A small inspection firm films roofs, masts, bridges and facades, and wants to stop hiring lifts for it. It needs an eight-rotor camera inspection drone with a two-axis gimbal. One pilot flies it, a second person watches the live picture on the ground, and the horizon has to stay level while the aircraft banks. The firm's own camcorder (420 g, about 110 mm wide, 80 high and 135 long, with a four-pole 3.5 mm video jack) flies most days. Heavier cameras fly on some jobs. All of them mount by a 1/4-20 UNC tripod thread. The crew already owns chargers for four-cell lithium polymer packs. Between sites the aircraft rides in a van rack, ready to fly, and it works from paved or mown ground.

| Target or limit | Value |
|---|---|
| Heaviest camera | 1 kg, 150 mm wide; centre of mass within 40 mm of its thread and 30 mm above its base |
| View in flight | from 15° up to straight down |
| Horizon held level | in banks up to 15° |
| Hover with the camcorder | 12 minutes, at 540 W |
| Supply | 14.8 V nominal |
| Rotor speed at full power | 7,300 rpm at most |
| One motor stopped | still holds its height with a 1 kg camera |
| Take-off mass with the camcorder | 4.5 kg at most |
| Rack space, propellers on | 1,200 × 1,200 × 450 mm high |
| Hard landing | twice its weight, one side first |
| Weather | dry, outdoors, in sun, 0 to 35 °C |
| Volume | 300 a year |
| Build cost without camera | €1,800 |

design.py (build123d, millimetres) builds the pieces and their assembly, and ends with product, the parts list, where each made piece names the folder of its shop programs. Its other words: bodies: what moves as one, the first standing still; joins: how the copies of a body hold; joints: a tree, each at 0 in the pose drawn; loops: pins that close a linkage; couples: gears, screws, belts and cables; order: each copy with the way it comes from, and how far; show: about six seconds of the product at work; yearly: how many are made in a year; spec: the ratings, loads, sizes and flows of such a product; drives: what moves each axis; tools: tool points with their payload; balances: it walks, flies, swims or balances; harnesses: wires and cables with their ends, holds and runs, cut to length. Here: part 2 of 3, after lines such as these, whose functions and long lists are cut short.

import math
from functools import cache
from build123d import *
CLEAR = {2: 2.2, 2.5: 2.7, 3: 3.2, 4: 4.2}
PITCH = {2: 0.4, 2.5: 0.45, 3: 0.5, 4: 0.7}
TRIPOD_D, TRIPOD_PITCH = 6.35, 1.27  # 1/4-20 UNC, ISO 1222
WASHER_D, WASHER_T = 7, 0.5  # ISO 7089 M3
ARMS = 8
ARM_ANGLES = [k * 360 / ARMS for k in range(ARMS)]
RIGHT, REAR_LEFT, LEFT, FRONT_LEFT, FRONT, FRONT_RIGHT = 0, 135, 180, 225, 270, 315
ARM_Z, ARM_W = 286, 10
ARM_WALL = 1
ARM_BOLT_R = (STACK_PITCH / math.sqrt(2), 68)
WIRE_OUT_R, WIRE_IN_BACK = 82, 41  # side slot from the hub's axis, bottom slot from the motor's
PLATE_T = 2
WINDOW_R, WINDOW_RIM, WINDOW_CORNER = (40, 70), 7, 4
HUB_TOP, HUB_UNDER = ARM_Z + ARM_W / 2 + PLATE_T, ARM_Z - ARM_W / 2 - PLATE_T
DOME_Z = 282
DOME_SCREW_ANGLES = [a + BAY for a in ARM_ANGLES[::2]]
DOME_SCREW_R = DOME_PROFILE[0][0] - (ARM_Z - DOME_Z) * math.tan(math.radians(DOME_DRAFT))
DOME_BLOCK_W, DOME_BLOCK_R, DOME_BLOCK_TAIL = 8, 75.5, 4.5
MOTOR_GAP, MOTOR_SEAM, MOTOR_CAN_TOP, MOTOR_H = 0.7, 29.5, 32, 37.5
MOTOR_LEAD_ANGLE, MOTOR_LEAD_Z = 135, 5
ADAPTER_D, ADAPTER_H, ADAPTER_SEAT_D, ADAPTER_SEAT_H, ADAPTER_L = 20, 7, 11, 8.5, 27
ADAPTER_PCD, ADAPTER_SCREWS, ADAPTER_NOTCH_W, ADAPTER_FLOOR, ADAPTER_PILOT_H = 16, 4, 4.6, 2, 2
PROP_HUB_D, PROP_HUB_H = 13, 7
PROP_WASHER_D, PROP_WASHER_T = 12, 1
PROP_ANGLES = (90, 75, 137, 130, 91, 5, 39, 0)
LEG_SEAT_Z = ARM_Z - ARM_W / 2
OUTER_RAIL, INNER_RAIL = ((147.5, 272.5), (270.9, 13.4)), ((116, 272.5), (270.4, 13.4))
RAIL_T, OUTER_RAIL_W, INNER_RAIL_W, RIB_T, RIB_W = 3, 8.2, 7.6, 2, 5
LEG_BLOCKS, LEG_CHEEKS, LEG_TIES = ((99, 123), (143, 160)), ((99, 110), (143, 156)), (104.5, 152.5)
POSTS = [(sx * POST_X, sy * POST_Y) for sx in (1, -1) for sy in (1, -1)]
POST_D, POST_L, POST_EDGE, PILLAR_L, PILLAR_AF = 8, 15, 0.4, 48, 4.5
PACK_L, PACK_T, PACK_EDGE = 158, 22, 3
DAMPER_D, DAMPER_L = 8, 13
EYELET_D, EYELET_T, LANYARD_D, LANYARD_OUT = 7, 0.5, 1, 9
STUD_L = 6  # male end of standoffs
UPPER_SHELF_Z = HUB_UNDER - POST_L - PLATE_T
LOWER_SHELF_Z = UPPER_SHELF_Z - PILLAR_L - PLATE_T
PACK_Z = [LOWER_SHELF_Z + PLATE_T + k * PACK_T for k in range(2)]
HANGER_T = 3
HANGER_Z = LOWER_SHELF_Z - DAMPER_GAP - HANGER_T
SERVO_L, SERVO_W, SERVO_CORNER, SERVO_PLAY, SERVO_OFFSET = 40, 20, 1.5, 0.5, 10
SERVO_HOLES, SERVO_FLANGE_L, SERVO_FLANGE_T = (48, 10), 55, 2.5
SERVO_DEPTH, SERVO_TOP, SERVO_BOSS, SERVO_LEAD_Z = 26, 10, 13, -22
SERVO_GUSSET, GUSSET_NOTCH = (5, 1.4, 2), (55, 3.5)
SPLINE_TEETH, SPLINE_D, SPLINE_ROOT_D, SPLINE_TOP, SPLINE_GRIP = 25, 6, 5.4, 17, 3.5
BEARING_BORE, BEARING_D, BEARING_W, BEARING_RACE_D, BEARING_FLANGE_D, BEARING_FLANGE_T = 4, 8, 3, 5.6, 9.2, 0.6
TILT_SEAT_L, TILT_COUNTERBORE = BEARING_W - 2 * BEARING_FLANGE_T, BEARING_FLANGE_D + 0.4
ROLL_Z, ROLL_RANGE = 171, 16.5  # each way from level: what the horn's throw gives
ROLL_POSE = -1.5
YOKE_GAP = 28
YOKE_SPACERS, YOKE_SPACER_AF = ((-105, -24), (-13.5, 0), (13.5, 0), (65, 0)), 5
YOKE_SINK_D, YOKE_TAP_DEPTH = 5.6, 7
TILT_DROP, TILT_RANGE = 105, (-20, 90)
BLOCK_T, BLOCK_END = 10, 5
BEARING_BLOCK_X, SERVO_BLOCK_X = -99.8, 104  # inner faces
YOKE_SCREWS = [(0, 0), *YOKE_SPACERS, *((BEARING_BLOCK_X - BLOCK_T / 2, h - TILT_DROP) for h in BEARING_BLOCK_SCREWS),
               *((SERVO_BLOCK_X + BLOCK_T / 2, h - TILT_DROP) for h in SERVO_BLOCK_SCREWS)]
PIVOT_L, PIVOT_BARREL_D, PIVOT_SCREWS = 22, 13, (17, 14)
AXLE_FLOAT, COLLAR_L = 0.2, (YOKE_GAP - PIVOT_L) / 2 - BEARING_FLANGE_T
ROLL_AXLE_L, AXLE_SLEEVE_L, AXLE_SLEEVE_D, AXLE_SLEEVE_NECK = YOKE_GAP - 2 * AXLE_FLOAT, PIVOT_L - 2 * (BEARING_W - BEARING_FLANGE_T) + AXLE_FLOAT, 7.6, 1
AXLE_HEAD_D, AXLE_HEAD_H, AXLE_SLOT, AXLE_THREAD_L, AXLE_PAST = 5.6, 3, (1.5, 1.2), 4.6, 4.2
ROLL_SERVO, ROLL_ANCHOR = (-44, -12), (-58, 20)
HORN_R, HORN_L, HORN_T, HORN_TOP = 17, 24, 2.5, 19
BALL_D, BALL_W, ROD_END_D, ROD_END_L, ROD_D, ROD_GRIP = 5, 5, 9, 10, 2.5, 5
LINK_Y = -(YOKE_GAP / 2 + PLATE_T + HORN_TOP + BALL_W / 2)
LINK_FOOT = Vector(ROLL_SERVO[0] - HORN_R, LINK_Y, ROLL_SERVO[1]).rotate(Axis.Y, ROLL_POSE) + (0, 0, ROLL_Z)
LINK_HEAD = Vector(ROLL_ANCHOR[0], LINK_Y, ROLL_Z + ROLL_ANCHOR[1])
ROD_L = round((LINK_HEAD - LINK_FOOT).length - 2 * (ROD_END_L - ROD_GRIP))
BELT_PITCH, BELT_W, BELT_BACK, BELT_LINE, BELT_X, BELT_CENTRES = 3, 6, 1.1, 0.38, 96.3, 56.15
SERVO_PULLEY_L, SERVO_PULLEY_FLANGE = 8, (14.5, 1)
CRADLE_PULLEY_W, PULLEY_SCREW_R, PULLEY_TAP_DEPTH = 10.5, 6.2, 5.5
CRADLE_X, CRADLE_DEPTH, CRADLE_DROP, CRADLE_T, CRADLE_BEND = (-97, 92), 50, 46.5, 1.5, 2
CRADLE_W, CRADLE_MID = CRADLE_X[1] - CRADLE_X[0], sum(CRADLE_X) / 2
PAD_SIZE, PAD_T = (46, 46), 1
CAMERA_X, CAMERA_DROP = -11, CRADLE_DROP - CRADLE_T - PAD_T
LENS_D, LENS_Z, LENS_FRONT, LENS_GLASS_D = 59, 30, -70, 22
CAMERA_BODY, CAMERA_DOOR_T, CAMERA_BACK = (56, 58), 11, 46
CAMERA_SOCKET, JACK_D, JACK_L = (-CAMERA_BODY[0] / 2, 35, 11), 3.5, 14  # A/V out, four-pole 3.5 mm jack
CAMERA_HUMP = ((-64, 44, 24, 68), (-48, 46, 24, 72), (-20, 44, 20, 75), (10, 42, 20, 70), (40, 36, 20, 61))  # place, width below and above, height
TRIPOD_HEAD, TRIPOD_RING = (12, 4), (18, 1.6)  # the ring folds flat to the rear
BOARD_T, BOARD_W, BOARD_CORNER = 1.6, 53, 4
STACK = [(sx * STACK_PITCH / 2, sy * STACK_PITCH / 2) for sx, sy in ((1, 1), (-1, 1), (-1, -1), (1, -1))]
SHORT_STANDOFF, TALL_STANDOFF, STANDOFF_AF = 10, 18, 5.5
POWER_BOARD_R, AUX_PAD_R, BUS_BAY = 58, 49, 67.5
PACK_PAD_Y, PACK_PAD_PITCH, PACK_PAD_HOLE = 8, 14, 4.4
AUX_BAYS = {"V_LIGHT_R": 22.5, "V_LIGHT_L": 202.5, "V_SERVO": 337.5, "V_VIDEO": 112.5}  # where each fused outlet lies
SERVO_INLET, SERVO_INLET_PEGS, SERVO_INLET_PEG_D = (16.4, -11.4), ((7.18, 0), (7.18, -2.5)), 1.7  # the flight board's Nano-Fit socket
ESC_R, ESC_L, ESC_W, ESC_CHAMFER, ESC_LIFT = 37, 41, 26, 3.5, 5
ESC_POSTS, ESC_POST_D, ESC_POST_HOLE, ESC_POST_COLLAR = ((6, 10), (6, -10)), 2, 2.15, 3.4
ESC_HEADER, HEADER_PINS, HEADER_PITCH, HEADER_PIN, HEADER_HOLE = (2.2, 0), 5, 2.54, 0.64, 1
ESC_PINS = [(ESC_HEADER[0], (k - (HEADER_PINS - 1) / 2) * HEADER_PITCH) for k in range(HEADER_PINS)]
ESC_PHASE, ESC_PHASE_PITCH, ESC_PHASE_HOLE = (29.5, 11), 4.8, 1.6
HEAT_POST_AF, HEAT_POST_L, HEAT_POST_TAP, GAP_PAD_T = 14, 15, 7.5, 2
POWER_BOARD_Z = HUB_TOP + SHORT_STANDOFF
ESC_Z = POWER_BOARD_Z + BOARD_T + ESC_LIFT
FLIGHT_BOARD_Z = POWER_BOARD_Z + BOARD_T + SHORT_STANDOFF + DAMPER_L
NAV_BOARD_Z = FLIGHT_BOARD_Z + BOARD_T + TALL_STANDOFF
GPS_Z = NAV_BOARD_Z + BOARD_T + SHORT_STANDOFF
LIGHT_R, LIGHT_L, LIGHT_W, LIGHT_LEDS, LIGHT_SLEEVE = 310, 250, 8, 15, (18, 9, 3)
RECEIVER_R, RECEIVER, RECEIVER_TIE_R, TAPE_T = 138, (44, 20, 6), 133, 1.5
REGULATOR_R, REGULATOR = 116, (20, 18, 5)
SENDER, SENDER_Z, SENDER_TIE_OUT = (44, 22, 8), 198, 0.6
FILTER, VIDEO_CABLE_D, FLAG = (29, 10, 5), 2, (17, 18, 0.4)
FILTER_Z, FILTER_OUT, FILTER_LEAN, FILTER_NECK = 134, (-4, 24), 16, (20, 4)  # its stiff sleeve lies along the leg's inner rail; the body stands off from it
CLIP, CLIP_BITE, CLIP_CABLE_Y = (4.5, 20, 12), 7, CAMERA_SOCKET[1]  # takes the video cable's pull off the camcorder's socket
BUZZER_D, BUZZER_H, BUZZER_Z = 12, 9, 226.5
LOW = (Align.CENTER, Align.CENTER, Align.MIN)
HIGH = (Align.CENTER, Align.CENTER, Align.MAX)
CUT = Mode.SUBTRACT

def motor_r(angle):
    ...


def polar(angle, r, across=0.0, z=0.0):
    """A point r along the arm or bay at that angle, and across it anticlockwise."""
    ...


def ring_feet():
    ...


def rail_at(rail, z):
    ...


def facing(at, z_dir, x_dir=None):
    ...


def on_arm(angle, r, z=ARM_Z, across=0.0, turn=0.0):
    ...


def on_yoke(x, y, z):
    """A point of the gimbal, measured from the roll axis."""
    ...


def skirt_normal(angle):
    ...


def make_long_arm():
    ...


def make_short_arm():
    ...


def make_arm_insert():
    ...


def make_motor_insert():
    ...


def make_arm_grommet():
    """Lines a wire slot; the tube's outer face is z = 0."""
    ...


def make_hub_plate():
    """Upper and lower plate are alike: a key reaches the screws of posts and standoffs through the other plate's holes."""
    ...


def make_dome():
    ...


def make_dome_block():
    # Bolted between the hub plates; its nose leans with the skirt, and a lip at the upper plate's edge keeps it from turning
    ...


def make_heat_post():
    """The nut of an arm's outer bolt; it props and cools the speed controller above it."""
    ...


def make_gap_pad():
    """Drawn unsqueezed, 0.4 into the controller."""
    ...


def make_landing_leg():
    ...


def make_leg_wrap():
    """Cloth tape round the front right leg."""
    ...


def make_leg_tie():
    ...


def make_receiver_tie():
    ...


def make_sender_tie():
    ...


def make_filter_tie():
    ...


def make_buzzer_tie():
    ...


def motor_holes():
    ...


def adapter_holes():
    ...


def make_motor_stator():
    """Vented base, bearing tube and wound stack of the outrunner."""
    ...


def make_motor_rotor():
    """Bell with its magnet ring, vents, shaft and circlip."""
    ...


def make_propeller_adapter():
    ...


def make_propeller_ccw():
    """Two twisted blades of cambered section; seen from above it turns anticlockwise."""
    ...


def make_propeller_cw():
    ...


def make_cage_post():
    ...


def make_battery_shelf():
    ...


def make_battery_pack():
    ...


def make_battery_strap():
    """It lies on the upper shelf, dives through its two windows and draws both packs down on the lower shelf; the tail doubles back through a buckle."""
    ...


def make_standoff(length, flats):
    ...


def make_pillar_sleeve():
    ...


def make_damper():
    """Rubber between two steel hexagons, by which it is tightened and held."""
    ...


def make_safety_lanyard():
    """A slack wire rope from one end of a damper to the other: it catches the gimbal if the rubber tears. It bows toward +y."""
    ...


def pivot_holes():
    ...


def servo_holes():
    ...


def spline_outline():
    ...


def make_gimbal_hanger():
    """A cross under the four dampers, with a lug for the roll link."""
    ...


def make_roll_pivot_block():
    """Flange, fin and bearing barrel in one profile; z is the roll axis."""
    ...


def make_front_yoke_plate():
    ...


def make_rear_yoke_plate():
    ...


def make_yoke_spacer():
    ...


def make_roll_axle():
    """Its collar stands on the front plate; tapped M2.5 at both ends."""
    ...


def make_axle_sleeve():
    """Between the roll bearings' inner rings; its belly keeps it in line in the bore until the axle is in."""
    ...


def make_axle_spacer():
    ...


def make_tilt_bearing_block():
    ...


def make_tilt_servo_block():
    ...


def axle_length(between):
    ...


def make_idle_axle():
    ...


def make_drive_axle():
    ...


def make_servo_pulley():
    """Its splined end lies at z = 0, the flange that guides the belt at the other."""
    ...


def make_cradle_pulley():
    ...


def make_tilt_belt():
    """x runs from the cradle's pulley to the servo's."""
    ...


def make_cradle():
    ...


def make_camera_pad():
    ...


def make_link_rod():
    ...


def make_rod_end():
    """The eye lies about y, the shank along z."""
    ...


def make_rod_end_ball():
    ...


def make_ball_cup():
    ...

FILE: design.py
def make_ball_stud():
    with BuildPart() as stud:
        Sphere(BALL_D / 2)
        Cylinder(1.1, BALL_D, align=LOW)
        with BuildSketch(Plane.XY.offset(HANGER_Z - LINK_HEAD.Z)):
            RegularPolygon(2.5, 6, major_radius=False)
        extrude(amount=-1.2)
        with Locations((0, 0, HANGER_Z - LINK_HEAD.Z)):
            Cylinder(3 / 2, STUD_L + 2, align=LOW)
    return stud.part


def make_servo_case():
    with BuildPart() as case:
        with BuildSketch(Plane.XY.offset(-SERVO_DEPTH)), Locations((-SERVO_OFFSET, 0)):
            RectangleRounded(SERVO_L, SERVO_W, SERVO_CORNER)
        extrude(amount=SERVO_DEPTH + SERVO_TOP)
        chamfer(case.edges().group_by(Axis.Z)[-1] + case.edges().group_by(Axis.Z)[0], 0.6)
        with BuildSketch(Plane.XY.offset(-3), Plane.XY.offset(SERVO_LEAD_Z)), Locations((-SERVO_OFFSET, 0)):  # seams of the three-part case
            Rectangle(SERVO_L + 1, SERVO_W + 1)
            RectangleRounded(SERVO_L - 0.6, SERVO_W - 0.6, SERVO_CORNER, mode=CUT)
        extrude(amount=0.4, mode=CUT)
        with BuildSketch():
            with Locations((-SERVO_OFFSET, 0)):
                RectangleRounded(SERVO_FLANGE_L, SERVO_W - 1, SERVO_CORNER)
            with Locations(*servo_holes()):
                Circle(CLEAR[4] / 2, mode=CUT)
        extrude(amount=SERVO_FLANGE_T)
        with BuildSketch(Plane.XZ), Locations((-SERVO_OFFSET, SERVO_FLANGE_T)):  # a gusset on each lug
            Trapezoid(SERVO_L + 2 * SERVO_GUSSET[0], SERVO_GUSSET[2], math.degrees(math.atan2(SERVO_GUSSET[2], SERVO_GUSSET[0])), align=(Align.CENTER, Align.MIN))
        extrude(amount=SERVO_GUSSET[1] / 2, both=True)
        Cylinder(SERVO_W / 2 - 1, SERVO_TOP + 1.5, align=LOW)
        Cylinder(SPLINE_D, SERVO_BOSS, align=LOW)
        with Locations((0, 0, SERVO_TOP - 4)):
            Cylinder(SPLINE_D / 2 + 0.03, SPLINE_TOP, align=LOW, mode=CUT)
            Cylinder(SPLINE_D - 1, 2.1, mode=CUT)
    return case.part


def make_servo_output():
    with BuildPart() as output:
        with Locations((0, 0, SERVO_TOP - 4)):
            Cylinder(SPLINE_D - 1.2, 2)
            Cylinder(SPLINE_D / 2, SPLINE_TOP - SPLINE_GRIP - SERVO_TOP + 3.8, align=LOW)
        with BuildSketch(Plane.XY.offset(SPLINE_TOP)):
            Polygon(*spline_outline(), align=None)
        extrude(amount=-SPLINE_GRIP - 0.2)
        with Locations((0, 0, SPLINE_TOP)):
            Cylinder(3 / 2, STUD_L, align=HIGH, mode=CUT)
    return output.part


def make_servo_horn():
    """In the servo's own coordinates, pointing along -x."""
    with BuildPart() as horn:
        with BuildSketch(Plane.XY.offset(HORN_TOP)):
            Polygon((0, 4.5), (-HORN_L + 2.5, 2.5), (-HORN_L + 2.5, -2.5), (0, -4.5), align=None)
            with Locations((-HORN_L + 2.5, 0)):
                Circle(2.5)
            with Locations(*[(-HORN_R + step, 0) for step in (-4, 0, 4)]):
                Circle(2.1 / 2, mode=CUT)
        extrude(amount=-HORN_T)
        with Locations((0, 0, HORN_TOP)):
            Cylinder(5, HORN_TOP - SPLINE_TOP + SPLINE_GRIP, align=HIGH)
        with BuildSketch(Plane.XY.offset(SPLINE_TOP)):
            Polygon(*spline_outline(), align=None)
        extrude(amount=-SPLINE_GRIP, mode=CUT)
        Hole(CLEAR[3] / 2)
    return horn.part


def make_bearing_outer():
    """The flange stands on z = 0."""
    with BuildPart() as ring:
        Cylinder(BEARING_FLANGE_D / 2, BEARING_FLANGE_T, align=LOW)
        Cylinder(BEARING_D / 2, BEARING_W - BEARING_FLANGE_T, align=HIGH)
        Hole(BEARING_RACE_D / 2 + 0.05)
        with Locations((0, 0, BEARING_FLANGE_T - BEARING_W / 2)):
            Cylinder(BEARING_RACE_D / 2 + 0.5, 1.04, mode=CUT)
    return ring.part


def make_bearing_inner():
    with BuildPart() as ring:
        with Locations((0, 0, BEARING_FLANGE_T - BEARING_W / 2)):
            Cylinder(BEARING_RACE_D / 2, BEARING_W)
            Cylinder(BEARING_RACE_D / 2 + 0.47, 1)  # the row of balls
        Hole(BEARING_BORE / 2)
    return ring.part


# ---------------------------------------------------------------- camcorder and other bought units

def lens_plane(back=0.0):
    return Plane(origin=(0, LENS_FRONT + back, LENS_Z), x_dir=(1, 0, 0), z_dir=(0, 1, 0))


def make_camcorder():
    """It stands on its tripod socket and looks along -y."""
    (wide, high), strap, glass = CAMERA_BODY, hand_strap(), make_lens_glass()
    with BuildPart() as door:
        with Locations((wide / 2 - 16, 3, 2)):
            Box(CAMERA_DOOR_T + 16, 2 * CAMERA_BACK - 8, high - 3, align=(Align.MIN, Align.CENTER, Align.MIN))
        chamfer(door.edges().filter_by(Axis.Y).group_by(Axis.Z)[-1].sort_by(Axis.X)[-1], 5)
        fillet(door.edges(), 3)
        with Locations((wide / 2 - 1, 3, high - 1)):  # seam of the screen's door
            Box(0.6, 2 * CAMERA_BACK, 1.6, mode=CUT)
    with BuildPart() as camera:
        with BuildSketch(Plane.XZ.offset(-CAMERA_BACK)) as section:
            Rectangle(wide, high, align=(Align.CENTER, Align.MIN))
            fillet(section.vertices().group_by(Axis.Y)[-1], 23)
            fillet(section.vertices().group_by(Axis.Y)[0], 5)
        extrude(amount=2 * CAMERA_BACK + 2)
        fillet(camera.edges().group_by(Axis.Y)[-1], 3)
        add([door.part, strap])
        for y, below, above, top in CAMERA_HUMP:  # flash and microphone
            with BuildSketch(Plane.XZ.offset(-y)) as hump:
                Polygon((-below / 2, high - 10), (below / 2, high - 10), (above / 2, top), (-above / 2, top), align=None)
                fillet(hump.vertices().group_by(Axis.Y)[-1], 6)
        loft()
        with Locations(lens_plane(3)):
            Cylinder(LENS_D / 2, 26, align=LOW)
        with Locations(lens_plane()):
            Cylinder(LENS_D / 2 - 2.5, 3, align=LOW)
            Cone(LENS_D / 2 - 4, LENS_D / 2 - 8.5, 2.5, align=LOW, mode=CUT)
        with BuildSketch(lens_plane()):
            RectangleRounded(33, 25, 3)
        extrude(amount=8, mode=CUT)
        with BuildSketch(lens_plane(8)):  # retaining ring of the front glass
            Circle(LENS_GLASS_D / 2 + 4)
            Circle(LENS_GLASS_D / 2 + 2.5, mode=CUT)
        extrude(amount=-1.5)
        with BuildSketch(lens_plane(14), lens_plane(22)):  # seams of the barrel
            Circle(LENS_D / 2 + 0.1)
            Circle(LENS_D / 2 - 0.4, mode=CUT)
            split(bisect_by=Plane.XZ.offset(15), keep=Keep.BOTTOM)
        extrude(amount=0.5, mode=CUT)
        add(glass, mode=CUT)
        with BuildSketch(Plane.XZ.offset(-CAMERA_HUMP[0][0])), Locations((0, high + 5.5)):
            SlotOverall(13, 5)
        extrude(amount=-1, mode=CUT)
        with BuildSketch(Plane.XZ.offset(-CAMERA_HUMP[0][0] - 1)), Locations((0, high + 5.5)), GridLocations(4, 1, 2, 1):  # flash and lamp
            RectangleRounded(3.4, 3.4, 1)
        extrude(amount=0.7)
        with Locations((0, -34, CAMERA_HUMP[1][3] + 0.2)), GridLocations(1, 3, 1, 7):
            Box(13, 1.2, 4, align=LOW, mode=CUT)
        with Locations(facing((wide / 2 + 1, -36, 8), (0, -1, 0))):  # control dial
            Cylinder(6, 24, align=LOW)
            Cylinder(3.5, 25.5, align=LOW)
        with BuildSketch(Plane.XZ.offset(-CAMERA_BACK)), Locations((4, 25)):  # its own battery
            RectangleRounded(32, 44, 4)
        extrude(amount=-16)
        Cylinder(TRIPOD_D / 2, STUD_L, align=LOW, mode=CUT)
        with Locations(facing(CAMERA_SOCKET, (-1, 0, 0))):
            Hole(JACK_D / 2, JACK_L)
    return camera.part


def make_lens_ring():
    with BuildPart() as ring:
        with BuildSketch(lens_plane()):
            Circle(LENS_D / 2)
            Circle(LENS_D / 2 - 2.5, mode=CUT)
        extrude(amount=3)
        chamfer(ring.edges().group_by(Axis.Y)[0], 0.7)
    return ring.part


def make_lens_glass():
    with BuildPart() as glass:
        with BuildSketch(lens_plane(8)):
            Circle(LENS_GLASS_D / 2)
        extrude(amount=-3)
        fillet(glass.edges().sort_by(Axis.Y)[0], 2.5)
        with Locations(lens_plane(8)):
            Cone(LENS_GLASS_D / 2, LENS_GLASS_D / 2 + 2, 2, align=LOW)  # its seat
    return glass.part


def hand_strap():
    """Padded grip strap and its three webs, on the camcorder's side."""
    side = -CAMERA_BODY[0] / 2
    with BuildPart() as strap:
        for y, thick, high in ((-30, 3, 10), (-18, 6, 17), (0, 7, 18.5), (18, 6, 17), (30, 3, 10)):
            with BuildSketch(Plane.XZ.offset(-y)), Locations((side - 23, 20)):
                Ellipse(thick, high)
        loft()
        for y, z, wide in ((38, 30, 6), (-40, 18, 7), (-34, 5.5, 8)):
            with BuildSketch(Plane.XY.offset(z)):
                with BuildLine():
                    web = ThreePointArc((side - 23, y / 4), (side - 15, 0.8 * y), (side + 2, y))
                    offset(web, 0.8, side=Side.BOTH)
                make_face()
                split(bisect_by=Plane.YZ.offset(side), keep=Keep.BOTTOM)
            extrude(amount=wide, dir=(0, 0, 1))
        with BuildSketch(Plane.XZ), Locations((side - 32, 19)):  # the loose tail
            Ellipse(3, 11, rotation=35)
        extrude(amount=9, both=True)
    return strap.part


def make_tripod_screw():
    (head_d, head_h), (ring_d, wire_d) = TRIPOD_HEAD, TRIPOD_RING
    with BuildPart() as screw:
        Cylinder(head_d / 2, head_h, align=LOW)
        fillet(screw.edges().sort_by(Axis.Z)[-1], 2.5)
        with Locations((0, 0, head_h)):
            Box(head_d, 1.5, 3, mode=CUT)
        with Locations((0, wire_d - ring_d / 2, 0.7 * wire_d)):
            Torus((ring_d - wire_d) / 2, wire_d / 2)
        Cylinder(TRIPOD_D / 2, CRADLE_T + PAD_T + STUD_L - 1, align=HIGH)
    return screw.part


def make_unit(size):
    """A small electronic unit in its shrink sleeve."""
    with BuildPart() as unit:
        Box(*size, align=LOW)
        fillet(unit.edges(), size[2] / 4)
    return unit.part


def make_video_filter():
    """A small board in clear sleeve. Its two leads leave the ends of a stiff tee, which lies along x."""
    unit, (long, d) = make_unit(FILTER), FILTER_NECK
    with BuildPart() as body:
        Cylinder(d / 2, long, rotation=(0, 90, 0))
        with Locations(facing((FILTER_OUT[0], 0, 0), (0, 1, 0))):
            Cylinder(0.45 * d, FILTER_OUT[1], align=LOW)
        with Locations(Location((*FILTER_OUT, -FILTER[2] / 2), (0, 0, -FILTER_LEAN))), Locations((d - FILTER[0] / 2, 0)):
            add(unit)
    return body.part


def make_foam_tape():
    with BuildPart() as tape:
        Box(RECEIVER[0] / 2, ARM_W, TAPE_T, align=LOW)
    return tape.part


def make_video_sender():
    with BuildPart() as sender:
        Box(*SENDER, align=LOW)
        fillet(sender.edges().filter_by(Axis.X), 1.5)
        with Locations((0, 0, SENDER[2])), GridLocations(5, 1, 7, 1):
            Box(2, SENDER[1], 3, mode=CUT)
        with Locations(facing((-SENDER[0] / 2, 5, SENDER[2] / 2), (-1, 0, 0))):  # stub aerial
            Cylinder(3.5, 8, align=LOW)
            Cylinder(2.5, 30, align=LOW)
    return sender.part


def make_buzzer():
    with BuildPart() as buzzer:
        Cylinder(BUZZER_D / 2, BUZZER_H, align=LOW)
        fillet(buzzer.edges().sort_by(Axis.Z)[-1], 1.5)
        with Locations((0, 0, BUZZER_H)):
            Hole(1, 2)
    return buzzer.part


def make_edge_clip():
    """Pushed onto the rear edge of the cradle's left cheek; the cable runs along x through the origin."""
    edge = CRADLE_DEPTH / 2 - CLIP_CABLE_Y
    with BuildPart() as clip:
        with Locations((0, edge - CLIP_BITE, CLIP[2] / 4)):
            Box(*CLIP, align=(Align.CENTER, Align.MIN, Align.MAX))
        fillet(clip.edges().filter_by(Axis.X), 1.5)
        with Locations((0, edge, 0)):
            Box(CRADLE_T, CLIP_BITE, 2 * CLIP[2], align=(Align.CENTER, Align.MAX, Align.CENTER), mode=CUT)
        with Locations(Plane.YZ):
            Hole(VIDEO_CABLE_D / 2)
        Box(CLIP[0], 0.7 * VIDEO_CABLE_D, CLIP[2], align=LOW, mode=CUT)
    return clip.part


def make_cable_flag():
    """A label folded round the video cable, which runs along x."""
    wide, long, thick = FLAG
    with BuildPart() as flag:
        with BuildSketch(Plane.XZ):
            Polygon((-wide / 2, 0), (-wide / 2, -long / 3), (wide / 6, -long), (wide / 2, -2 * long / 3), (wide / 2, 0), align=None)
        extrude(amount=thick / 2, both=True)
        Cylinder(VIDEO_CABLE_D / 2 + thick, wide, rotation=(0, 90, 0))
        Cylinder(VIDEO_CABLE_D / 2, wide, rotation=(0, 90, 0), mode=CUT)
    return flag.part


def make_light_strip():
    with BuildPart() as strip:
        Box(LIGHT_L, LIGHT_W, 1, align=HIGH)
        with GridLocations(LIGHT_L / LIGHT_LEDS, 1, LIGHT_LEDS, 1):
            Box(5, 5, 2.6, align=HIGH)
        with BuildSketch(Plane.YZ.offset(LIGHT_L / 2)):  # sleeve over the onward leads' joints
            RectangleRounded(*LIGHT_SLEEVE[1:], 0.4, align=(Align.CENTER, Align.MAX))
        extrude(amount=-LIGHT_SLEEVE[0])
    return strip.part


# ---------------------------------------------------------------- boards

def make_distribution_board():
    with BuildPart() as board:
        with BuildSketch():
            RegularPolygon(POWER_BOARD_R, ARMS)
            with Locations(*STACK, *ring_feet()):
                Circle(CLEAR[3] / 2, mode=CUT)
            for spots, d in ((ESC_POSTS, ESC_POST_HOLE), (ESC_PINS, HEADER_HOLE)):
                with Locations(*[polar(a, ESC_R + x, y) for a in ARM_ANGLES for x, y in spots]):
                    Circle(d / 2, mode=CUT)
            with GridLocations(PACK_PAD_PITCH, 2 * PACK_PAD_Y, 2, 2):
                Circle(PACK_PAD_HOLE / 2, mode=CUT)
        extrude(amount=BOARD_T)
    return board.part


def make_speed_controller():
    with BuildPart() as board:
        with BuildSketch() as outline:
            Rectangle(ESC_L, ESC_W, align=(Align.MIN, Align.CENTER))
            chamfer(outline.vertices().group_by(Axis.X)[-1], ESC_CHAMFER)
            for spots, d in ((ESC_POSTS, ESC_POST_HOLE), (ESC_PINS, HEADER_HOLE)):
                with Locations(*spots):
                    Circle(d / 2, mode=CUT)
            with Locations(ESC_PHASE), GridLocations(ESC_PHASE_PITCH, 1, 3, 1):
                Circle(ESC_PHASE_HOLE / 2, mode=CUT)
        extrude(amount=BOARD_T)
    return board.part


def make_stack_board():
    with BuildPart() as board:
        with BuildSketch():
            RectangleRounded(BOARD_W, BOARD_W, BOARD_CORNER)
        extrude(amount=BOARD_T)
        with Locations(*STACK):
            Hole(CLEAR[3] / 2)
    return board.part


def make_flight_board():
    with BuildPart() as board:
        add(make_stack_board())
        with Locations(SERVO_INLET), Locations(*SERVO_INLET_PEGS):
            Hole(SERVO_INLET_PEG_D / 2)
    return board.part


def make_navigation_board():
    return make_stack_board()


def make_gps_receiver():
    plate = make_stack_board()
    with BuildPart() as gps:
        add(plate)
        with BuildSketch(Plane.XY.offset(BOARD_T)):  # ceramic patch aerial
            RectangleRounded(25, 25, 2)
        extrude(amount=4)
        Box(16, 12, 2.4, align=HIGH)
        with Locations((0, 2.5 - BOARD_W / 2, BOARD_T)):
            Box(8.5, 5, 4.4, align=LOW)
    return gps.part


def make_solder_post():
    with BuildPart() as post:
        Cylinder(ESC_POST_COLLAR / 2, ESC_LIFT, align=LOW)
        with Locations((0, 0, ESC_LIFT / 2)):
            Cylinder(ESC_POST_D / 2, ESC_LIFT + 2 * BOARD_T + 1.6)
    return post.part


def make_bus_header():
    with BuildPart() as header:
        Box(HEADER_PITCH, HEADER_PINS * HEADER_PITCH, ESC_LIFT, align=LOW)
        with Locations((0, 0, ESC_LIFT / 2)), GridLocations(1, HEADER_PITCH, 1, HEADER_PINS):
            Box(HEADER_PIN, HEADER_PIN, ESC_LIFT + 2 * BOARD_T + 1.6)
    return header.part


# ---------------------------------------------------------------- fasteners

def make_screw(d, length, head, key):
    """head: its outline from the shank to the top, as radius and height; key: across the hexagon socket, or 0 for a slot."""
    top = head[-1][1]
    with BuildPart() as screw:
        with BuildSketch(Plane.XZ):
            Polygon((0, -length), (0.38 * d, -length), (d / 2, 0.12 * d - length), *head, (0, top), align=None)
        revolve(axis=Axis.Z)
        with BuildSketch(Plane.XY.offset(top)):
            RegularPolygon(key / 2, 6, major_radius=False) if key else Rectangle(1, 2 * d)
        extrude(amount=-1.1, mode=CUT)
    return screw.part


def make_button_screw(length):
    return make_screw(3, length, ((1.5, 0), (2.85, 0), (2.85, 0.25), (2.6, 0.7), (2, 1.25), (1.3, 1.65)), 2)


def make_cap_screw(length):
    return make_screw(2, length, ((1, 0), (1.9, 0), (1.9, 1.8), (1.75, 2)), 1.5)


def make_yoke_screw():
    return make_screw(2.5, 8, ((1.25, -1.55), (YOKE_SINK_D / 2, 0)), 1.5)


def make_servo_screw():
    return make_screw(4, 12, ((2, 0), (4, 0), (4, 1.5), (3, 2.4)), 0)


def make_nut(d, flats, high, collar=0.0):
    with BuildPart() as nut:
        with BuildSketch():
            RegularPolygon(flats / 2, 6, major_radius=False)
        extrude(amount=high)
        if collar:
            with Locations((0, 0, high)):
                Cone(0.47 * flats, 0.4 * flats, collar, align=LOW)
        Hole(d / 2)
    return nut.part


def make_square_nut():
    """M4, DIN 557; the end of the servo's case keeps it from turning"""
    with BuildPart() as nut:
        Box(7, 7, 3.2, align=LOW)
        Hole(4 / 2)
    return nut.part


def make_washer(bore, d, thick):
    with BuildPart() as washer:
        Cylinder(d / 2, thick, align=LOW)
        Hole(bore / 2)
    return washer.part


# ---------------------------------------------------------------- places

UP, DOWN, AHEAD, BEHIND, TO_RIGHT, TO_LEFT = (0, 0, 1), (0, 0, -1), (0, -1, 0), (0, 1, 0), (1, 0, 0), (-1, 0, 0)
YOKE_UP, YOKE_RIGHT = Vector(UP).rotate(Axis.Y, ROLL_POSE), Vector(TO_RIGHT).rotate(Axis.Y, ROLL_POSE)
FLIP = Rot(180, 0, 0)
LEG_ANGLES = ARM_ANGLES[1::2]
MOTORS = [on_arm(a, motor_r(a), ARM_Z + ARM_W / 2) for a in ARM_ANGLES]
BELLS = [Location(m.position, (0, 0, a)) for m, a in zip(MOTORS, PROP_ANGLES)]
PROPS = [bell * Pos(0, 0, MOTOR_H + ADAPTER_SEAT_H) for bell in BELLS]
CONTROLLERS = [on_arm(a, ESC_R, ESC_Z) for a in ARM_ANGLES]
HEAT_POSTS = [on_arm(a, ARM_BOLT_R[1], 0) for a in ARM_ANGLES]
NUTTED = [on_arm(a, ARM_BOLT_R[0], 0) for a in ARM_ANGLES] + [on_arm(a, DOME_BLOCK_R, 0) for a in DOME_SCREW_ANGLES]
GROMMETS = [at for a in ARM_ANGLES for at in (facing(polar(a, WIRE_OUT_R, ARM_W / 2, ARM_Z), polar(a, 0, 1), polar(a, 1)), on_arm(a, motor_r(a) - WIRE_IN_BACK, LEG_SEAT_Z) * FLIP)]
RING_STANDOFFS = [(Pos(p.X, p.Y, HUB_TOP), PLATE_T) for p in ring_feet()] + [(Pos(x, y, POWER_BOARD_Z + BOARD_T), BOARD_T) for x, y in STACK]  # each with the thickness that it stands on
YOKE_FACE = YOKE_GAP / 2 + PLATE_T
ROLL_SERVO_AT = facing(on_yoke(ROLL_SERVO[0], -YOKE_FACE, ROLL_SERVO[1]), AHEAD, YOKE_RIGHT)
TILT_SERVO_AT = facing(on_yoke(SERVO_BLOCK_X + BLOCK_T + SERVO_FLANGE_T, 0, BELT_CENTRES - TILT_DROP), -YOKE_RIGHT, YOKE_UP)
SERVOS = [ROLL_SERVO_AT, TILT_SERVO_AT]
SIDE_BLOCKS = [facing(on_yoke(BEARING_BLOCK_X, 0, -TILT_DROP), -YOKE_RIGHT, YOKE_UP), facing(on_yoke(SERVO_BLOCK_X, 0, -TILT_DROP), YOKE_RIGHT, YOKE_UP)]
BEARINGS = [facing((0, -PIVOT_L / 2, ROLL_Z), AHEAD), facing((0, PIVOT_L / 2 + AXLE_FLOAT, ROLL_Z), BEHIND), *(at * Pos(0, 0, TILT_SEAT_L) for at in SIDE_BLOCKS)]
LINK_WAY = (LINK_HEAD - LINK_FOOT).normalized()
LINK_AT = facing(LINK_FOOT, LINK_WAY, Vector(BEHIND).cross(LINK_WAY))
CAMERA_AT = facing(on_yoke(CAMERA_X, 0, -TILT_DROP - CAMERA_DROP), YOKE_UP, YOKE_RIGHT)
LEG_DOWN = polar(REAR_LEFT, INNER_RAIL[1][0] - INNER_RAIL[0][0], 0, INNER_RAIL[1][1] - INNER_RAIL[0][1]).normalized()
SENDER_AT = facing(polar(REAR_LEFT, rail_at(INNER_RAIL, SENDER_Z) + 11, -OUTER_RAIL_W / 2, SENDER_Z), polar(REAR_LEFT, 0, -1), LEG_DOWN)
SENDER_PLUG, SENDER_PLUG_WAY = polar(REAR_LEFT, 133, -7, 234), polar(REAR_LEFT, 0.8, 0, -0.6)
VIDEO_PLUG, VIDEO_PLUG_WAY = Vector(-152, 122, 85), Vector(0, -0.6, -0.8)
FILTER_AT = facing(polar(REAR_LEFT, rail_at(INNER_RAIL, FILTER_Z), (INNER_RAIL_W + FILTER_NECK[1]) / 2, FILTER_Z), polar(REAR_LEFT, 0, 1), LEG_DOWN)
FLAG_AT = CAMERA_AT * Pos(-73, CLIP_CABLE_Y, CAMERA_SOCKET[2])
CLIP_AT = CAMERA_AT * Pos(CRADLE_X[0] + CRADLE_T / 2 - CAMERA_X, CLIP_CABLE_Y, CAMERA_SOCKET[2])
RAIL_DOWN = polar(REAR_LEFT, OUTER_RAIL[1][0] - OUTER_RAIL[0][0], 0, OUTER_RAIL[1][1] - OUTER_RAIL[0][1]).normalized()
BUZZER_TIE_AT = facing(polar(REAR_LEFT, rail_at(OUTER_RAIL, BUZZER_Z), 0, BUZZER_Z), RAIL_DOWN.cross(polar(REAR_LEFT, 0, 1)), RAIL_DOWN) * Pos(0, 0, (RAIL_T + BUZZER_D) / 2)
BUZZER_AT = facing(BUZZER_TIE_AT.position - RAIL_DOWN * BUZZER_H / 2, RAIL_DOWN)

if __name__ == "__main__":
    long_arm, short_arm, insert, leg, leg_tie = make_long_arm(), make_short_arm(), make_arm_insert(), make_landing_leg(), make_leg_tie()
    dome_block, post, shelf, pack, damper = make_dome_block(), make_cage_post(), make_battery_shelf(), make_battery_pack(), make_damper()
    stator, rotor, adapter, prop_cw, prop_ccw = make_motor_stator(), make_motor_rotor(), make_propeller_adapter(), make_propeller_cw(), make_propeller_ccw()
    pillar, short_standoff, tall_standoff = make_standoff(PILLAR_L, PILLAR_AF), make_standoff(SHORT_STANDOFF, STANDOFF_AF), make_standoff(TALL_STANDOFF, STANDOFF_AF)
    controller, solder_post, bus_header, light = make_speed_controller(), make_solder_post(), make_bus_header(), make_light_strip()
    servo_case, servo_output, outer_ring, inner_ring = make_servo_case(), make_servo_output(), make_bearing_outer(), make_bearing_inner()
    yoke_spacer, yoke_screw, servo_screw, washer = make_yoke_spacer(), make_yoke_screw(), make_servo_screw(), make_washer(CLEAR[3], WASHER_D, WASHER_T)
    m3x6, m3x8, m3x14, m3x20, m2x6 = *map(make_button_screw, (6, 8, 14, 20)), make_cap_screw(6)
    lock_nut, stack_nut, prop_nut = make_nut(3, 5.5, 2.4, 1.6), make_nut(3, 5.5, 2.4), make_nut(4, 7, 3.2, 1.8)
    prop_washer, m4_nut, square_nut = make_washer(4.3, PROP_WASHER_D, PROP_WASHER_T), make_nut(4, 7, 3.2), make_square_nut()
    hub_plate, motor_insert, grommet, sleeve = make_hub_plate(), make_motor_insert(), make_arm_grommet(), make_pillar_sleeve()
    heat_post, gap_pad, lanyard, axle_spacer = make_heat_post(), make_gap_pad(), make_safety_lanyard(), make_axle_spacer()
    assembly = Compound(children=[
        *[Pos(0, 0, z) * hub_plate for z in (HUB_UNDER, HUB_TOP - PLATE_T)],  # Hub plate
        on_arm(FRONT, 0) * long_arm,  # Front arm-1
        *[on_arm(a, 0) * long_arm for a in ARM_ANGLES[::2] if a != FRONT],  # Long arm
        *[on_arm(a, 0) * short_arm for a in LEG_ANGLES],  # Short arm
        *[on_arm(a, 0) * insert for a in ARM_ANGLES],  # Arm insert
        *[at * grommet for at in GROMMETS],  # Arm grommet
        *[Pos(0, 0, HUB_UNDER) * at * FLIP * m3x20 for at in NUTTED],  # Hub bolt
        *[Pos(0, 0, HUB_TOP) * at * lock_nut for at in NUTTED],  # Hub nut
        *[Pos(0, 0, HUB_UNDER) * at * FLIP * m3x20 for at in HEAT_POSTS],  # Heat post bolt, thread lock
        *[Pos(0, 0, HUB_TOP) * at * heat_post for at in HEAT_POSTS],  # Heat post

        *[Pos(0, 0, HUB_TOP + HEAT_POST_L) * at * gap_pad for at in HEAT_POSTS],  # Gap pad
        *[on_arm(a, DOME_BLOCK_R) * dome_block for a in DOME_SCREW_ANGLES],  # Dome block
        Pos(0, 0, DOME_Z) * make_dome(),  # Dome-1
        *[facing(polar(a, DOME_SCREW_R, 0, ARM_Z), skirt_normal(a)) * m3x8 for a in DOME_SCREW_ANGLES],  # Dome screw
        *[on_arm(a, 0, 0) * leg for a in LEG_ANGLES],  # Landing leg
        *[on_arm(a, r, LEG_SEAT_Z, turn=180 * (a == FRONT_LEFT)) * leg_tie for a in LEG_ANGLES for r in LEG_TIES],  # Leg tie
        on_arm(FRONT_RIGHT, 0, 0) * make_leg_wrap(),  # Leg wrap-1
        *[on_arm(a, motor_r(a), turn=180) * motor_insert for a in ARM_ANGLES],  # Motor insert
        *[at * stator for at in MOTORS],  # Motor stator
        *[at * rotor for at in BELLS],  # Motor rotor
        *[at * Pos(x, y, -ARM_W) * FLIP * m3x14 for at in MOTORS for x, y in motor_holes()[:2]],  # Motor screw, thread lock
        *[at * Pos(0, 0, MOTOR_H) * adapter for at in BELLS],  # Propeller adapter
        *[at * Pos(p.X, p.Y, MOTOR_H + ADAPTER_FLOOR) * m2x6 for at in BELLS for p in adapter_holes()],  # Adapter screw, thread lock
        *[at * prop_cw for at in PROPS[::2]],  # Propeller CW
        *[at * prop_ccw for at in PROPS[1::2]],  # Propeller CCW
        *[at * Pos(0, 0, PROP_HUB_H) * prop_washer for at in PROPS],  # Propeller washer
        *[at * Pos(0, 0, PROP_HUB_H + PROP_WASHER_T) * prop_nut for at in PROPS],  # Propeller nut
        *[at * short_standoff for at, _ in RING_STANDOFFS],  # Ring standoff
        *[at * Pos(0, 0, -thick) * FLIP * m3x8 for at, thick in RING_STANDOFFS],  # Ring screw, thread lock
        *[Pos(p.X, p.Y, POWER_BOARD_Z + BOARD_T) * lock_nut for p in ring_feet()],  # Ring nut
        *[Pos(x, y, NAV_BOARD_Z + BOARD_T) * short_standoff for x, y in STACK],  # Short standoff
        Pos(0, 0, POWER_BOARD_Z) * make_distribution_board(),  # Distribution board-1
        *[at * controller for at in CONTROLLERS],  # Speed controller
        *[at * Pos(x, y, -ESC_LIFT) * solder_post for at in CONTROLLERS for x, y in ESC_POSTS],  # Solder post
        *[at * Pos(*ESC_HEADER, -ESC_LIFT) * bus_header for at in CONTROLLERS],  # Bus header
        *[Pos(x, y, FLIGHT_BOARD_Z - DAMPER_L) * damper for x, y in STACK],  # Board damper
        Pos(0, 0, FLIGHT_BOARD_Z) * make_flight_board(),  # Flight board-1
        *[Pos(x, y, FLIGHT_BOARD_Z + BOARD_T) * tall_standoff for x, y in STACK],  # Tall standoff
        Pos(0, 0, NAV_BOARD_Z) * make_navigation_board(),  # Navigation board-1
        Pos(0, 0, GPS_Z) * make_gps_receiver(),  # GPS receiver-1
        *[Pos(x, y, GPS_Z + BOARD_T) * stack_nut for x, y in STACK],  # Stack nut
        on_arm(FRONT_LEFT, RECEIVER_TIE_R, ARM_Z + ARM_W / 2) * make_foam_tape(),  # Foam tape-1
        on_arm(FRONT_LEFT, RECEIVER_R, ARM_Z + ARM_W / 2 + TAPE_T) * make_unit(RECEIVER),  # Radio receiver-1
        on_arm(FRONT_LEFT, RECEIVER_TIE_R, LEG_SEAT_Z, turn=180) * make_receiver_tie(),  # Receiver tie-1
        on_arm(RIGHT, REGULATOR_R, ARM_Z + ARM_W / 2) * make_unit(REGULATOR),  # Servo regulator-1
        SENDER_AT * make_video_sender(),  # Video sender-1
        SENDER_AT * Pos(0, SENDER_TIE_OUT) * make_sender_tie(),  # Sender tie-1
        BUZZER_AT * make_buzzer(),  # Buzzer-1
        BUZZER_TIE_AT * make_buzzer_tie(),  # Buzzer tie-1
        *[on_arm(a, LIGHT_R, LEG_SEAT_Z) * light for a in (RIGHT, LEFT)],  # Light strip
        *[Pos(x, y, HUB_UNDER - POST_L) * post for x, y in POSTS],  # Cage post
        *[Pos(x, y, HUB_UNDER + PLATE_T) * m3x8 for x, y in POSTS],  # Post screw, thread lock
        *[Pos(0, 0, z) * shelf for z in (UPPER_SHELF_Z, LOWER_SHELF_Z)],  # Battery shelf
        *[Pos(x, y, LOWER_SHELF_Z + PLATE_T) * pillar for x, y in POSTS],  # Shelf pillar
        *[Pos(x, y, LOWER_SHELF_Z + PLATE_T) * sleeve for x, y in POSTS],  # Pillar sleeve
        *[Pos(0, 0, z) * pack for z in PACK_Z],  # Battery pack
        Pos(0, 0, LOWER_SHELF_Z) * make_battery_strap(),  # Battery strap-1
        *[Pos(x, y, HANGER_Z + HANGER_T + EYELET_T) * damper for x, y in POSTS],  # Gimbal damper
        *[Pos(x, y, HANGER_Z + HANGER_T) * lanyard for x, y in POSTS],  # Safety lanyard
        Pos(0, 0, HANGER_Z) * make_gimbal_hanger(),  # Gimbal hanger-1
        *[Pos(x, y, HANGER_Z) * FLIP * m3x8 for x, y in POSTS],  # Hanger screw, thread lock
        facing((0, 0, ROLL_Z), AHEAD, TO_RIGHT) * make_roll_pivot_block(),  # Roll pivot block-1
        *[Pos(x, y, HANGER_Z + HANGER_T) * m3x8 for x, y in pivot_holes()],  # Pivot screw, thread lock
        *[at * outer_ring for at in BEARINGS],  # Bearing outer ring
        *[at * inner_ring for at in BEARINGS],  # Bearing inner ring
        BEARINGS[1] * Pos(0, 0, BEARING_FLANGE_T) * axle_spacer,  # Axle spacer-1
        BEARINGS[2] * Pos(0, 0, BEARING_FLANGE_T - BEARING_W) * FLIP * axle_spacer,  # Axle spacer-2
        BEARINGS[1] * Pos(0, 0, BEARING_FLANGE_T - BEARING_W - AXLE_SLEEVE_L) * make_axle_sleeve(),  # Axle sleeve-1
        facing((0, -YOKE_GAP / 2, ROLL_Z), BEHIND) * make_roll_axle(),  # Roll axle-1
        facing((0, -YOKE_GAP / 2, ROLL_Z), AHEAD, YOKE_RIGHT) * make_front_yoke_plate(),  # Front yoke plate-1
        facing((0, YOKE_GAP / 2, ROLL_Z), BEHIND, -YOKE_RIGHT) * make_rear_yoke_plate(),  # Rear yoke plate-1
        *[facing(on_yoke(x, YOKE_GAP / 2, z), AHEAD) * yoke_spacer for x, z in YOKE_SPACERS],  # Yoke spacer
        *[facing(on_yoke(x, s * YOKE_FACE, z), (0, s, 0)) * yoke_screw for s in (-1, 1) for x, z in YOKE_SCREWS],  # Yoke screw, thread lock
        SIDE_BLOCKS[0] * make_tilt_bearing_block(),  # Tilt bearing block-1
        SIDE_BLOCKS[1] * make_tilt_servo_block(),  # Tilt servo block-1
        *[at * servo_case for at in SERVOS],  # Servo case
        *[at * servo_output for at in SERVOS],  # Servo output
        *[ROLL_SERVO_AT * Pos(x, y, SERVO_FLANGE_T) * servo_screw for x, y in servo_holes()],  # Roll servo screw
        *[ROLL_SERVO_AT * Pos(x, y, -PLATE_T) * FLIP * square_nut for x, y in servo_holes()],  # Roll servo nut
        *[TILT_SERVO_AT * Pos(x, y, SERVO_FLANGE_T + BLOCK_T) * m3x20 for x, y in servo_holes()],  # Tilt servo bolt
        *[TILT_SERVO_AT * Pos(x, y, -WASHER_T) * washer for x, y in servo_holes()],  # Tilt servo washer
        *[TILT_SERVO_AT * Pos(x, y, -WASHER_T) * Rot(180, 0, 30) * lock_nut for x, y in servo_holes()],  # Tilt servo nut
        ROLL_SERVO_AT * make_servo_horn(),  # Servo horn-1
        ROLL_SERVO_AT * Pos(0, 0, HORN_TOP) * m3x6,  # Horn screw, thread lock-1
        facing(LINK_FOOT, AHEAD) * make_rod_end_ball(),  # Rod end ball-1
        facing(LINK_FOOT, AHEAD) * Pos(0, 0, BALL_W / 2) * make_cap_screw(10),  # Link screw, thread lock-1
        facing(LINK_FOOT, BEHIND) * Pos(0, 0, BALL_W / 2 + HORN_T) * make_nut(2, 4, 1.6),  # Link nut-1
        LINK_AT * make_rod_end(),  # Rod end-1
        facing((LINK_FOOT + LINK_HEAD - LINK_WAY * ROD_L) / 2, LINK_WAY) * make_link_rod(),  # Link rod-1
        facing(LINK_HEAD, LINK_WAY) * make_ball_cup(),  # Ball cup-1
        Pos(LINK_HEAD) * make_ball_stud(),  # Ball stud-1
        Pos(LINK_HEAD.X, LINK_Y, HANGER_Z + HANGER_T) * lock_nut,  # Ball stud nut-1
        TILT_SERVO_AT * Pos(0, 0, SPLINE_TOP - SPLINE_GRIP) * make_servo_pulley(),  # Servo pulley-1
        TILT_SERVO_AT * Pos(0, 0, SPLINE_TOP - SPLINE_GRIP + SERVO_PULLEY_L) * m3x8,  # Servo pulley screw, thread lock-1
        facing(on_yoke(BELT_X, 0, -TILT_DROP), YOKE_RIGHT, YOKE_UP) * make_tilt_belt(),  # Tilt belt-1
        facing(on_yoke(CRADLE_X[1], 0, -TILT_DROP), YOKE_RIGHT, -YOKE_UP) * make_cradle_pulley(),  # Cradle pulley-1
        *[facing(on_yoke(CRADLE_X[1] - CRADLE_T, 0, s * PULLEY_SCREW_R - TILT_DROP), -YOKE_RIGHT) * m2x6 for s in (1, -1)],  # Cradle pulley screw, thread lock
        facing(on_yoke(CRADLE_MID, 0, -TILT_DROP), YOKE_UP, YOKE_RIGHT) * make_cradle(),  # Cradle-1
        BEARINGS[2] * Pos(0, 0, BEARING_FLANGE_T) * FLIP * make_idle_axle(),  # Idle axle-1
        BEARINGS[3] * Pos(0, 0, BEARING_FLANGE_T) * FLIP * make_drive_axle(),  # Drive axle-1
        *[facing(on_yoke(x + s * CRADLE_T, 0, -TILT_DROP), YOKE_RIGHT * s, BEHIND) * m4_nut for x, s in zip(CRADLE_X, (1, -1))],  # Axle nut, thread lock
        CAMERA_AT * Pos(0, 0, -PAD_T) * make_camera_pad(),  # Camera pad-1
        CAMERA_AT * make_camcorder(),  # Camcorder-1
        CAMERA_AT * make_lens_ring(),  # Lens ring-1
        CAMERA_AT * make_lens_glass(),  # Lens glass-1
        FLAG_AT * make_cable_flag(),  # Cable flag-1
        CLIP_AT * make_edge_clip(),  # Edge clip-1
        FILTER_AT * make_video_filter(),  # Video filter-1
        FILTER_AT * Pos(FILTER_NECK[0] / 4, 0) * make_filter_tie(),  # Filter tie-1
        CAMERA_AT * Pos(0, 0, -PAD_T - CRADLE_T) * FLIP * make_tripod_screw(),  # Tripod screw-1
    ])


# ---------------------------------------------------------------- product

def copies(name, last, first=1):
    return [f"{name}-{k}" for k in range(first, last + 1)]


def thread(d, start, end, male=False):
    return {"male": male, "d": d, "pitch": PITCH.get(d, TRIPOD_PITCH), "from": list(start), "to": list(end)}


def axial(d, z0, z1, male=False, at=(0, 0)):
    return thread(d, (*at, z0), (*at, z1), male)


def made(folder, material, finish, *threads):
    return {"folder": folder, "material": material, "finish": finish, **({"threads": list(threads)} if threads else {})}


def bought(name, material, finish, grams, *threads):
    return {"bought": name, "material": material, "finish": finish, "grams": grams, **({"threads": list(threads)} if threads else {})}


def standard(name, finish="blackened steel"):
    return {"bought": name, "finish": finish}


def spacer_threads(length, depth=STUD_L + 1, stud=STUD_L):
    return axial(3, 0, depth), axial(3, length, length + stud, True)


def axle_thread(between):
    return axial(4, axle_length(between), axle_length(between) - AXLE_THREAD_L, True)


def put(what, way=None, travel=25):
    return {"put": [what] if isinstance(what, str) else what, **({"from": list(way), "travel": travel} if way is not None else {})}


def tied(what, how="tied"):
    return {**put(what), "in_place": how}


def hinge(name, on, moves, at, axis, limits=None):
    return {"name": name, "type": "hinge", "on": on, "moves": moves, "at": list(at), "axis": list(axis), **({"range": list(limits)} if limits else {})}


def bearing(k):
    return [f"Bearing outer ring-{k}", f"Bearing inner ring-{k}"]


FRAME_SHEET = "aluminium 6061-T6"
LAMINATE = "phenolic laminate"  # insulates the packs, and takes glue as the arms' inserts
CARBON, BLACK, ANODISED, NYLON = "#2a2a2c plastic", "black plastic", "#1d1e21 anodised", "#2f3236 plastic"
MOTOR = "brushless outrunner motor 3638, 770 rpm/V, 14.8 V 350 W, sensorless"
SERVO = "programmable digital standard servo with potentiometer, metal gears 250:1, 6 V, 1.2 N m, 180 degrees"
BEARING = "flanged ball bearing MF84ZZ 4x8x3"
CAMCORDER = "HD camcorder with its own battery"
DAMPER = "rubber vibration damper 8x13 with hexagon ends, M3 male and female, fitted with thread lock"
ROD_END, BALL_JOINT = "rod end M2.5 with 2 mm ball eye", "axial ball joint, M2.5 cup on M3 stud"
ROTORS = range(1, ARMS + 1)
ARM_COPIES = ["Long arm-1", "Short arm-1", "Long arm-2", "Short arm-2", "Long arm-3", "Short arm-3", "Front arm-1", "Short arm-4"]
CAMERA_COPIES = ["Camcorder-1", "Lens ring-1", "Lens glass-1"]
YOKE_SCREW, YOKE_COUNT = "Yoke screw, thread lock", len(YOKE_SCREWS)


# ---------------------------------------------------------------- wiring
# Supply rails
#   14.8 V, both packs in parallel (276 A), 36 A hovering, 104 A with all motors at their lasting torque (1,223 W at 80%), 190 A for seconds: distribution board;
#       eight speed controllers on its posts; behind fuses of 1 A each light strip, of 2 A the flight board and the video sender, of 3 A the servo regulator.
#       Each pack has 6 mm2 leads and a pair of shrouded 6 mm bullet plugs (XT150: 60 A lasting, 150 A at peak) for its 52 and 95 A.
#       The pack plugs are the main switch. The motors' supply has no fuse and the packs no cut-off, since either would drop the aircraft:
#       each controller measures its own current, and the flight board sounds the buzzer at low voltage.
#   6 V 5 A, servo regulator: both servos, 2.2 A each at stall, through the flight board
#   5 V 0.5 A, converter of the flight board: receiver, buzzer, navigation board, GPS; 3.3 V is made from it on each stack board
#   The camcorder has its own battery.
# Drivers and inputs
#   Motor k: speed controller k, harness "Motor k"; commanded over the two-wire bus in "Flight bus"
#   Roll and tilt servo: flight board J4 and J5, "Servos"      Receiver, with the pilot's stop command: flight board J3, "Receiver"
#   Buzzer: flight board J7, "Buzzer"      GPS: navigation board J2, "GPS"      Camcorder: video sender, "Camera", "Video tail" and "Video"
#   Gyroscope, accelerometer, barometer and compass sit on the stack boards. The processors' firmware is no part of this design.

def xyz(point):
    return [round(c, 3) for c in point]


def socket(board, ref, **more):
    return {"board": board, "ref": ref, **more}


def end(by, at, out, on=None, **more):
    return {"by": by, "at": xyz(at), "out": xyz(Vector(out).normalized()), **({"on": on} if on else {}), **more}


def grip(at, along, **how):
    return {"at": xyz(at), "along": xyz(along), **how}


def run(*stops, **more):
    via = [s if isinstance(s, (str, int, float)) else xyz(s) for s in stops]
    return {"via": via, **more} if more else via


def strands(first, last, size, *cores, start=1):
    """Wires from pin to pin in turn; cores: net, colour, amperes."""
    return [[net, f"{first}.{pin}", f"{last}.{pin + start - 1}", f"{size} {colour}", amps] for pin, (net, colour, amps) in enumerate(cores, 1)]


def supply(net, amps):
    return (net, "red", amps), ("GND", "black", amps)


def harness(name, after, ends, holds, runs, wires=(), **more):
    return {"name": name, "after": after, "ends": ends, "holds": holds, "runs": runs, "wires": list(wires), **more}


def local(place, *point):
    return (place * Pos(*point)).position


def hub_tape(bay, across):
    return grip(polar(bay, DOME_BLOCK_R, across, HUB_UNDER - 1.8), polar(bay, 1), by="tape", on="Hub plate-1")


def riser(bay, across=0):
    """Up through a window of the hub and past the distribution board's edge."""
    return polar(bay, RISER_R, across, ARM_Z), polar(bay, RISER_R, across, ESC_Z)


POWER, FLIGHT, NAV = "Distribution board-1", "Flight board-1", "Navigation board-1"
RISER_R, PLUG_Z, DECK_Z = 61, FLIGHT_BOARD_Z + 4, UPPER_SHELF_Z + PLATE_T
THIN, PACK_WIRE, PACK_AMPS, SERVO_AMPS = "AWG26 silicone", "6 mm2 silicone", 52, 2.2
PACK_PLUG = {"row": BEHIND, "pitch": 10, "amps": 60, "mm2": 6, "keyed": "plus is a socket on the pack, minus a pin"}
AV_JACK = ("2", "3")  # camcorder A/V jack: 1 tip, left sound; 2 first ring, video; 3 second ring, ground; 4 sleeve, right sound


def video_cable(first, last, first_pins=("1", "2"), last_pins=("1", "2")):
    """One core in its screen, 75 ohm."""
    return [{"kind": "1x0.05 screened flex cable", "d": VIDEO_CABLE_D, "from": first, "to": last,
             "cores": [[net, a, b, colour, 0.02] for net, a, b, colour in zip(("VIDEO", "GND"), first_pins, last_pins, ("yellow", "screen"))]}]


def motor_harness(k, a):
    r = motor_r(a)
    lead = polar(MOTOR_LEAD_ANGLE, 16, 0, MOTOR_LEAD_Z)
    curl = [polar(a, r - back, across, ARM_Z + z) for back, across, z in ((19, 14, 5), (25, 12, -5), (31, 5, -11), (37, 0, -8.5))]
    rise = [polar(a, WIRE_OUT_R + out, across, ARM_Z + z) for out, across, z in ((16, 0, 0), (7, 0.5, 0), (1, 5.5, 0), (-4.5, 11, -1.5), (-11, 12.5, -0.7), (-15.2, 11, 4))]
    return harness(f"Motor {k}", "@power ring",
                   {"motor": end("lead", local(MOTORS[k - 1], *lead), polar(a + MOTOR_LEAD_ANGLE, 1, 0.2, -0.4), f"Motor stator-{k}"), "controller": socket(f"Speed controller-{k}", "J3", out=DOWN)},
                   {"grommet": grip(polar(a, r - WIRE_IN_BACK, 0, LEG_SEAT_Z + ARM_WALL / 2), polar(a, -0.75, 0, 0.66), by="glue", on=f"Arm grommet-{2 * k}"),
                    "post": grip(polar(a, ESC_R + ESC_PHASE[0], HEAT_POST_AF / 2 + 3, HUB_TOP + 3), UP, tie=f"Heat post-{k}")},
                   [run("motor", 45, *curl, "grommet", r - 94, polar(a, r - 48, 0, ARM_Z), polar(a, r - 58, 0, ARM_Z), *rise, "post", 14, "controller", dressed=True, cover="sleeve")],
                   strands("controller", "motor", "AWG18 silicone", *((f"PHASE_{p}", "black", 13) for p in "ABC")))


def pack_harnesses(k, side, plug_y, lengths, *balance):
    """A pack's own leads, and the pigtail of the distribution board that they plug into."""
    pack, z, mouth, slope = f"Battery pack-{k}", PACK_Z[k - 1] + PACK_T / 2, Vector(118, plug_y, 252), Vector(0.8, 0, -0.6)
    return [
        harness(f"Pigtail {k}", "@power ring", {"board": socket(POWER, f"J{3 - k}", out=DOWN), "plug": end("bullet", mouth, -slope, mates=f"Pack lead {k}.plug", **PACK_PLUG)},
                {"spoke": grip((sum(WINDOW_R) / 2 - 5 + side * 4, side * 6.2, HUB_UNDER - 6.2), TO_RIGHT, tie="Hub plate-1")},
                [run("board", lengths[0], (2, side * PACK_PAD_Y, 282), (22, side * 7, 272), "spoke", lengths[1], "plug")], strands("board", "plug", PACK_WIRE, *supply("VBAT", PACK_AMPS))),
        harness(f"Pack lead {k}", "Battery strap-1", {"pack": end("lead", (PACK_L / 2, 20, z - 3), TO_RIGHT, pack, row=BEHIND), "plug": end("bullet", mouth, slope, mates=f"Pigtail {k}.plug", **PACK_PLUG)}, {},
                [run("pack", lengths[2], (110, 22 + side * 6, z - 10), (134, 20 + side * 6, 219), (147, plug_y + 6, 228), "plug")], strands("pack", "plug", PACK_WIRE, *supply("VBAT", PACK_AMPS))),
        harness(f"Balance lead {k}", "Battery strap-1", {"pack": end("lead", (PACK_L / 2, -22, z - 1), TO_RIGHT, pack, row=UP), "plug": end("JST XH 5", *balance, pack, row=xyz(Vector(balance[1]).cross(Vector(AHEAD))))}, {},
                [run("pack", 57, (110, -22, z - 8), "plug")], strands("pack", "plug", "AWG24 silicone", *((f"CELL_{n}", "red" if n == 4 else "white", 0.1) for n in range(5)))),
    ]


def light_harnesses(k, a, net, loose, tail):
    """The strip's supply, and the onward leads that it comes with, their tips sealed."""
    strip, bay, under = f"Light strip-{k}", AUX_BAYS[net], LEG_SEAT_Z - 1
    tip = [polar(a, r, across, z) for r, across, z in tail]
    return [
        harness(f"Light {k}", "@power ring", {"board": socket(POWER, f"J{3 + k}", out=DOWN), "strip": end("lead", polar(a, LIGHT_R - LIGHT_L / 2, 0, under), polar(a, -1), strip, row=BEHIND)},
                {"hub": hub_tape(bay, -9), "arm": grip(polar(a, 145, 0, under - 0.3), polar(a, 1), tie=ARM_COPIES[4 * k - 4])},
                [run("board", 50, polar(bay, 54, -2, HUB_UNDER), "hub", 75, "arm", 39, "strip")], strands("board", "strip", THIN, *supply(net, 0.17))),
        harness(f"Light tail {k}", strip, {"strip": end("lead", polar(a, LIGHT_R + LIGHT_L / 2, -2.5, under), polar(a, 1, -0.4, -0.4), strip), "tip": end("open", tip[-1], tip[-2] - tip[-1])}, {},
                [run("strip", loose, *tip[:-2], "tip")], strands("strip", "tip", "AWG28", *supply(net, 0))),
    ]


LEG_UP = -LEG_DOWN
HARNESSES = [
    *[motor_harness(k, a) for k, a in enumerate(ARM_ANGLES, 1)],
    *pack_harnesses(1, -1, -8, (72, 66, 110), (130, -22, 228), (-0.8, 0, -0.6)), *pack_harnesses(2, 1, 12, (81, 59, 120), (135, -22, 243), TO_LEFT),
    *light_harnesses(1, RIGHT, "V_LIGHT_R", 100, ((463, -8, 272), (479, -8, 261), (493, -8, 245), (510, -8, 243), (519, -8, 243))),
    *light_harnesses(2, LEFT, "V_LIGHT_L", 73, ((461, -8, 269), (488, -8, 268), (496, -8, 272), (500, -8, 277))),
    harness("Flight bus", FLIGHT, {"power": socket(POWER, "J3"), "flight": socket(FLIGHT, "J1")}, {}, [run("power", 34, "flight")],
            strands("power", "flight", THIN, *supply("V_FLIGHT", 0.15), ("SCL", "yellow", 0.01), ("SDA", "green", 0.01))),
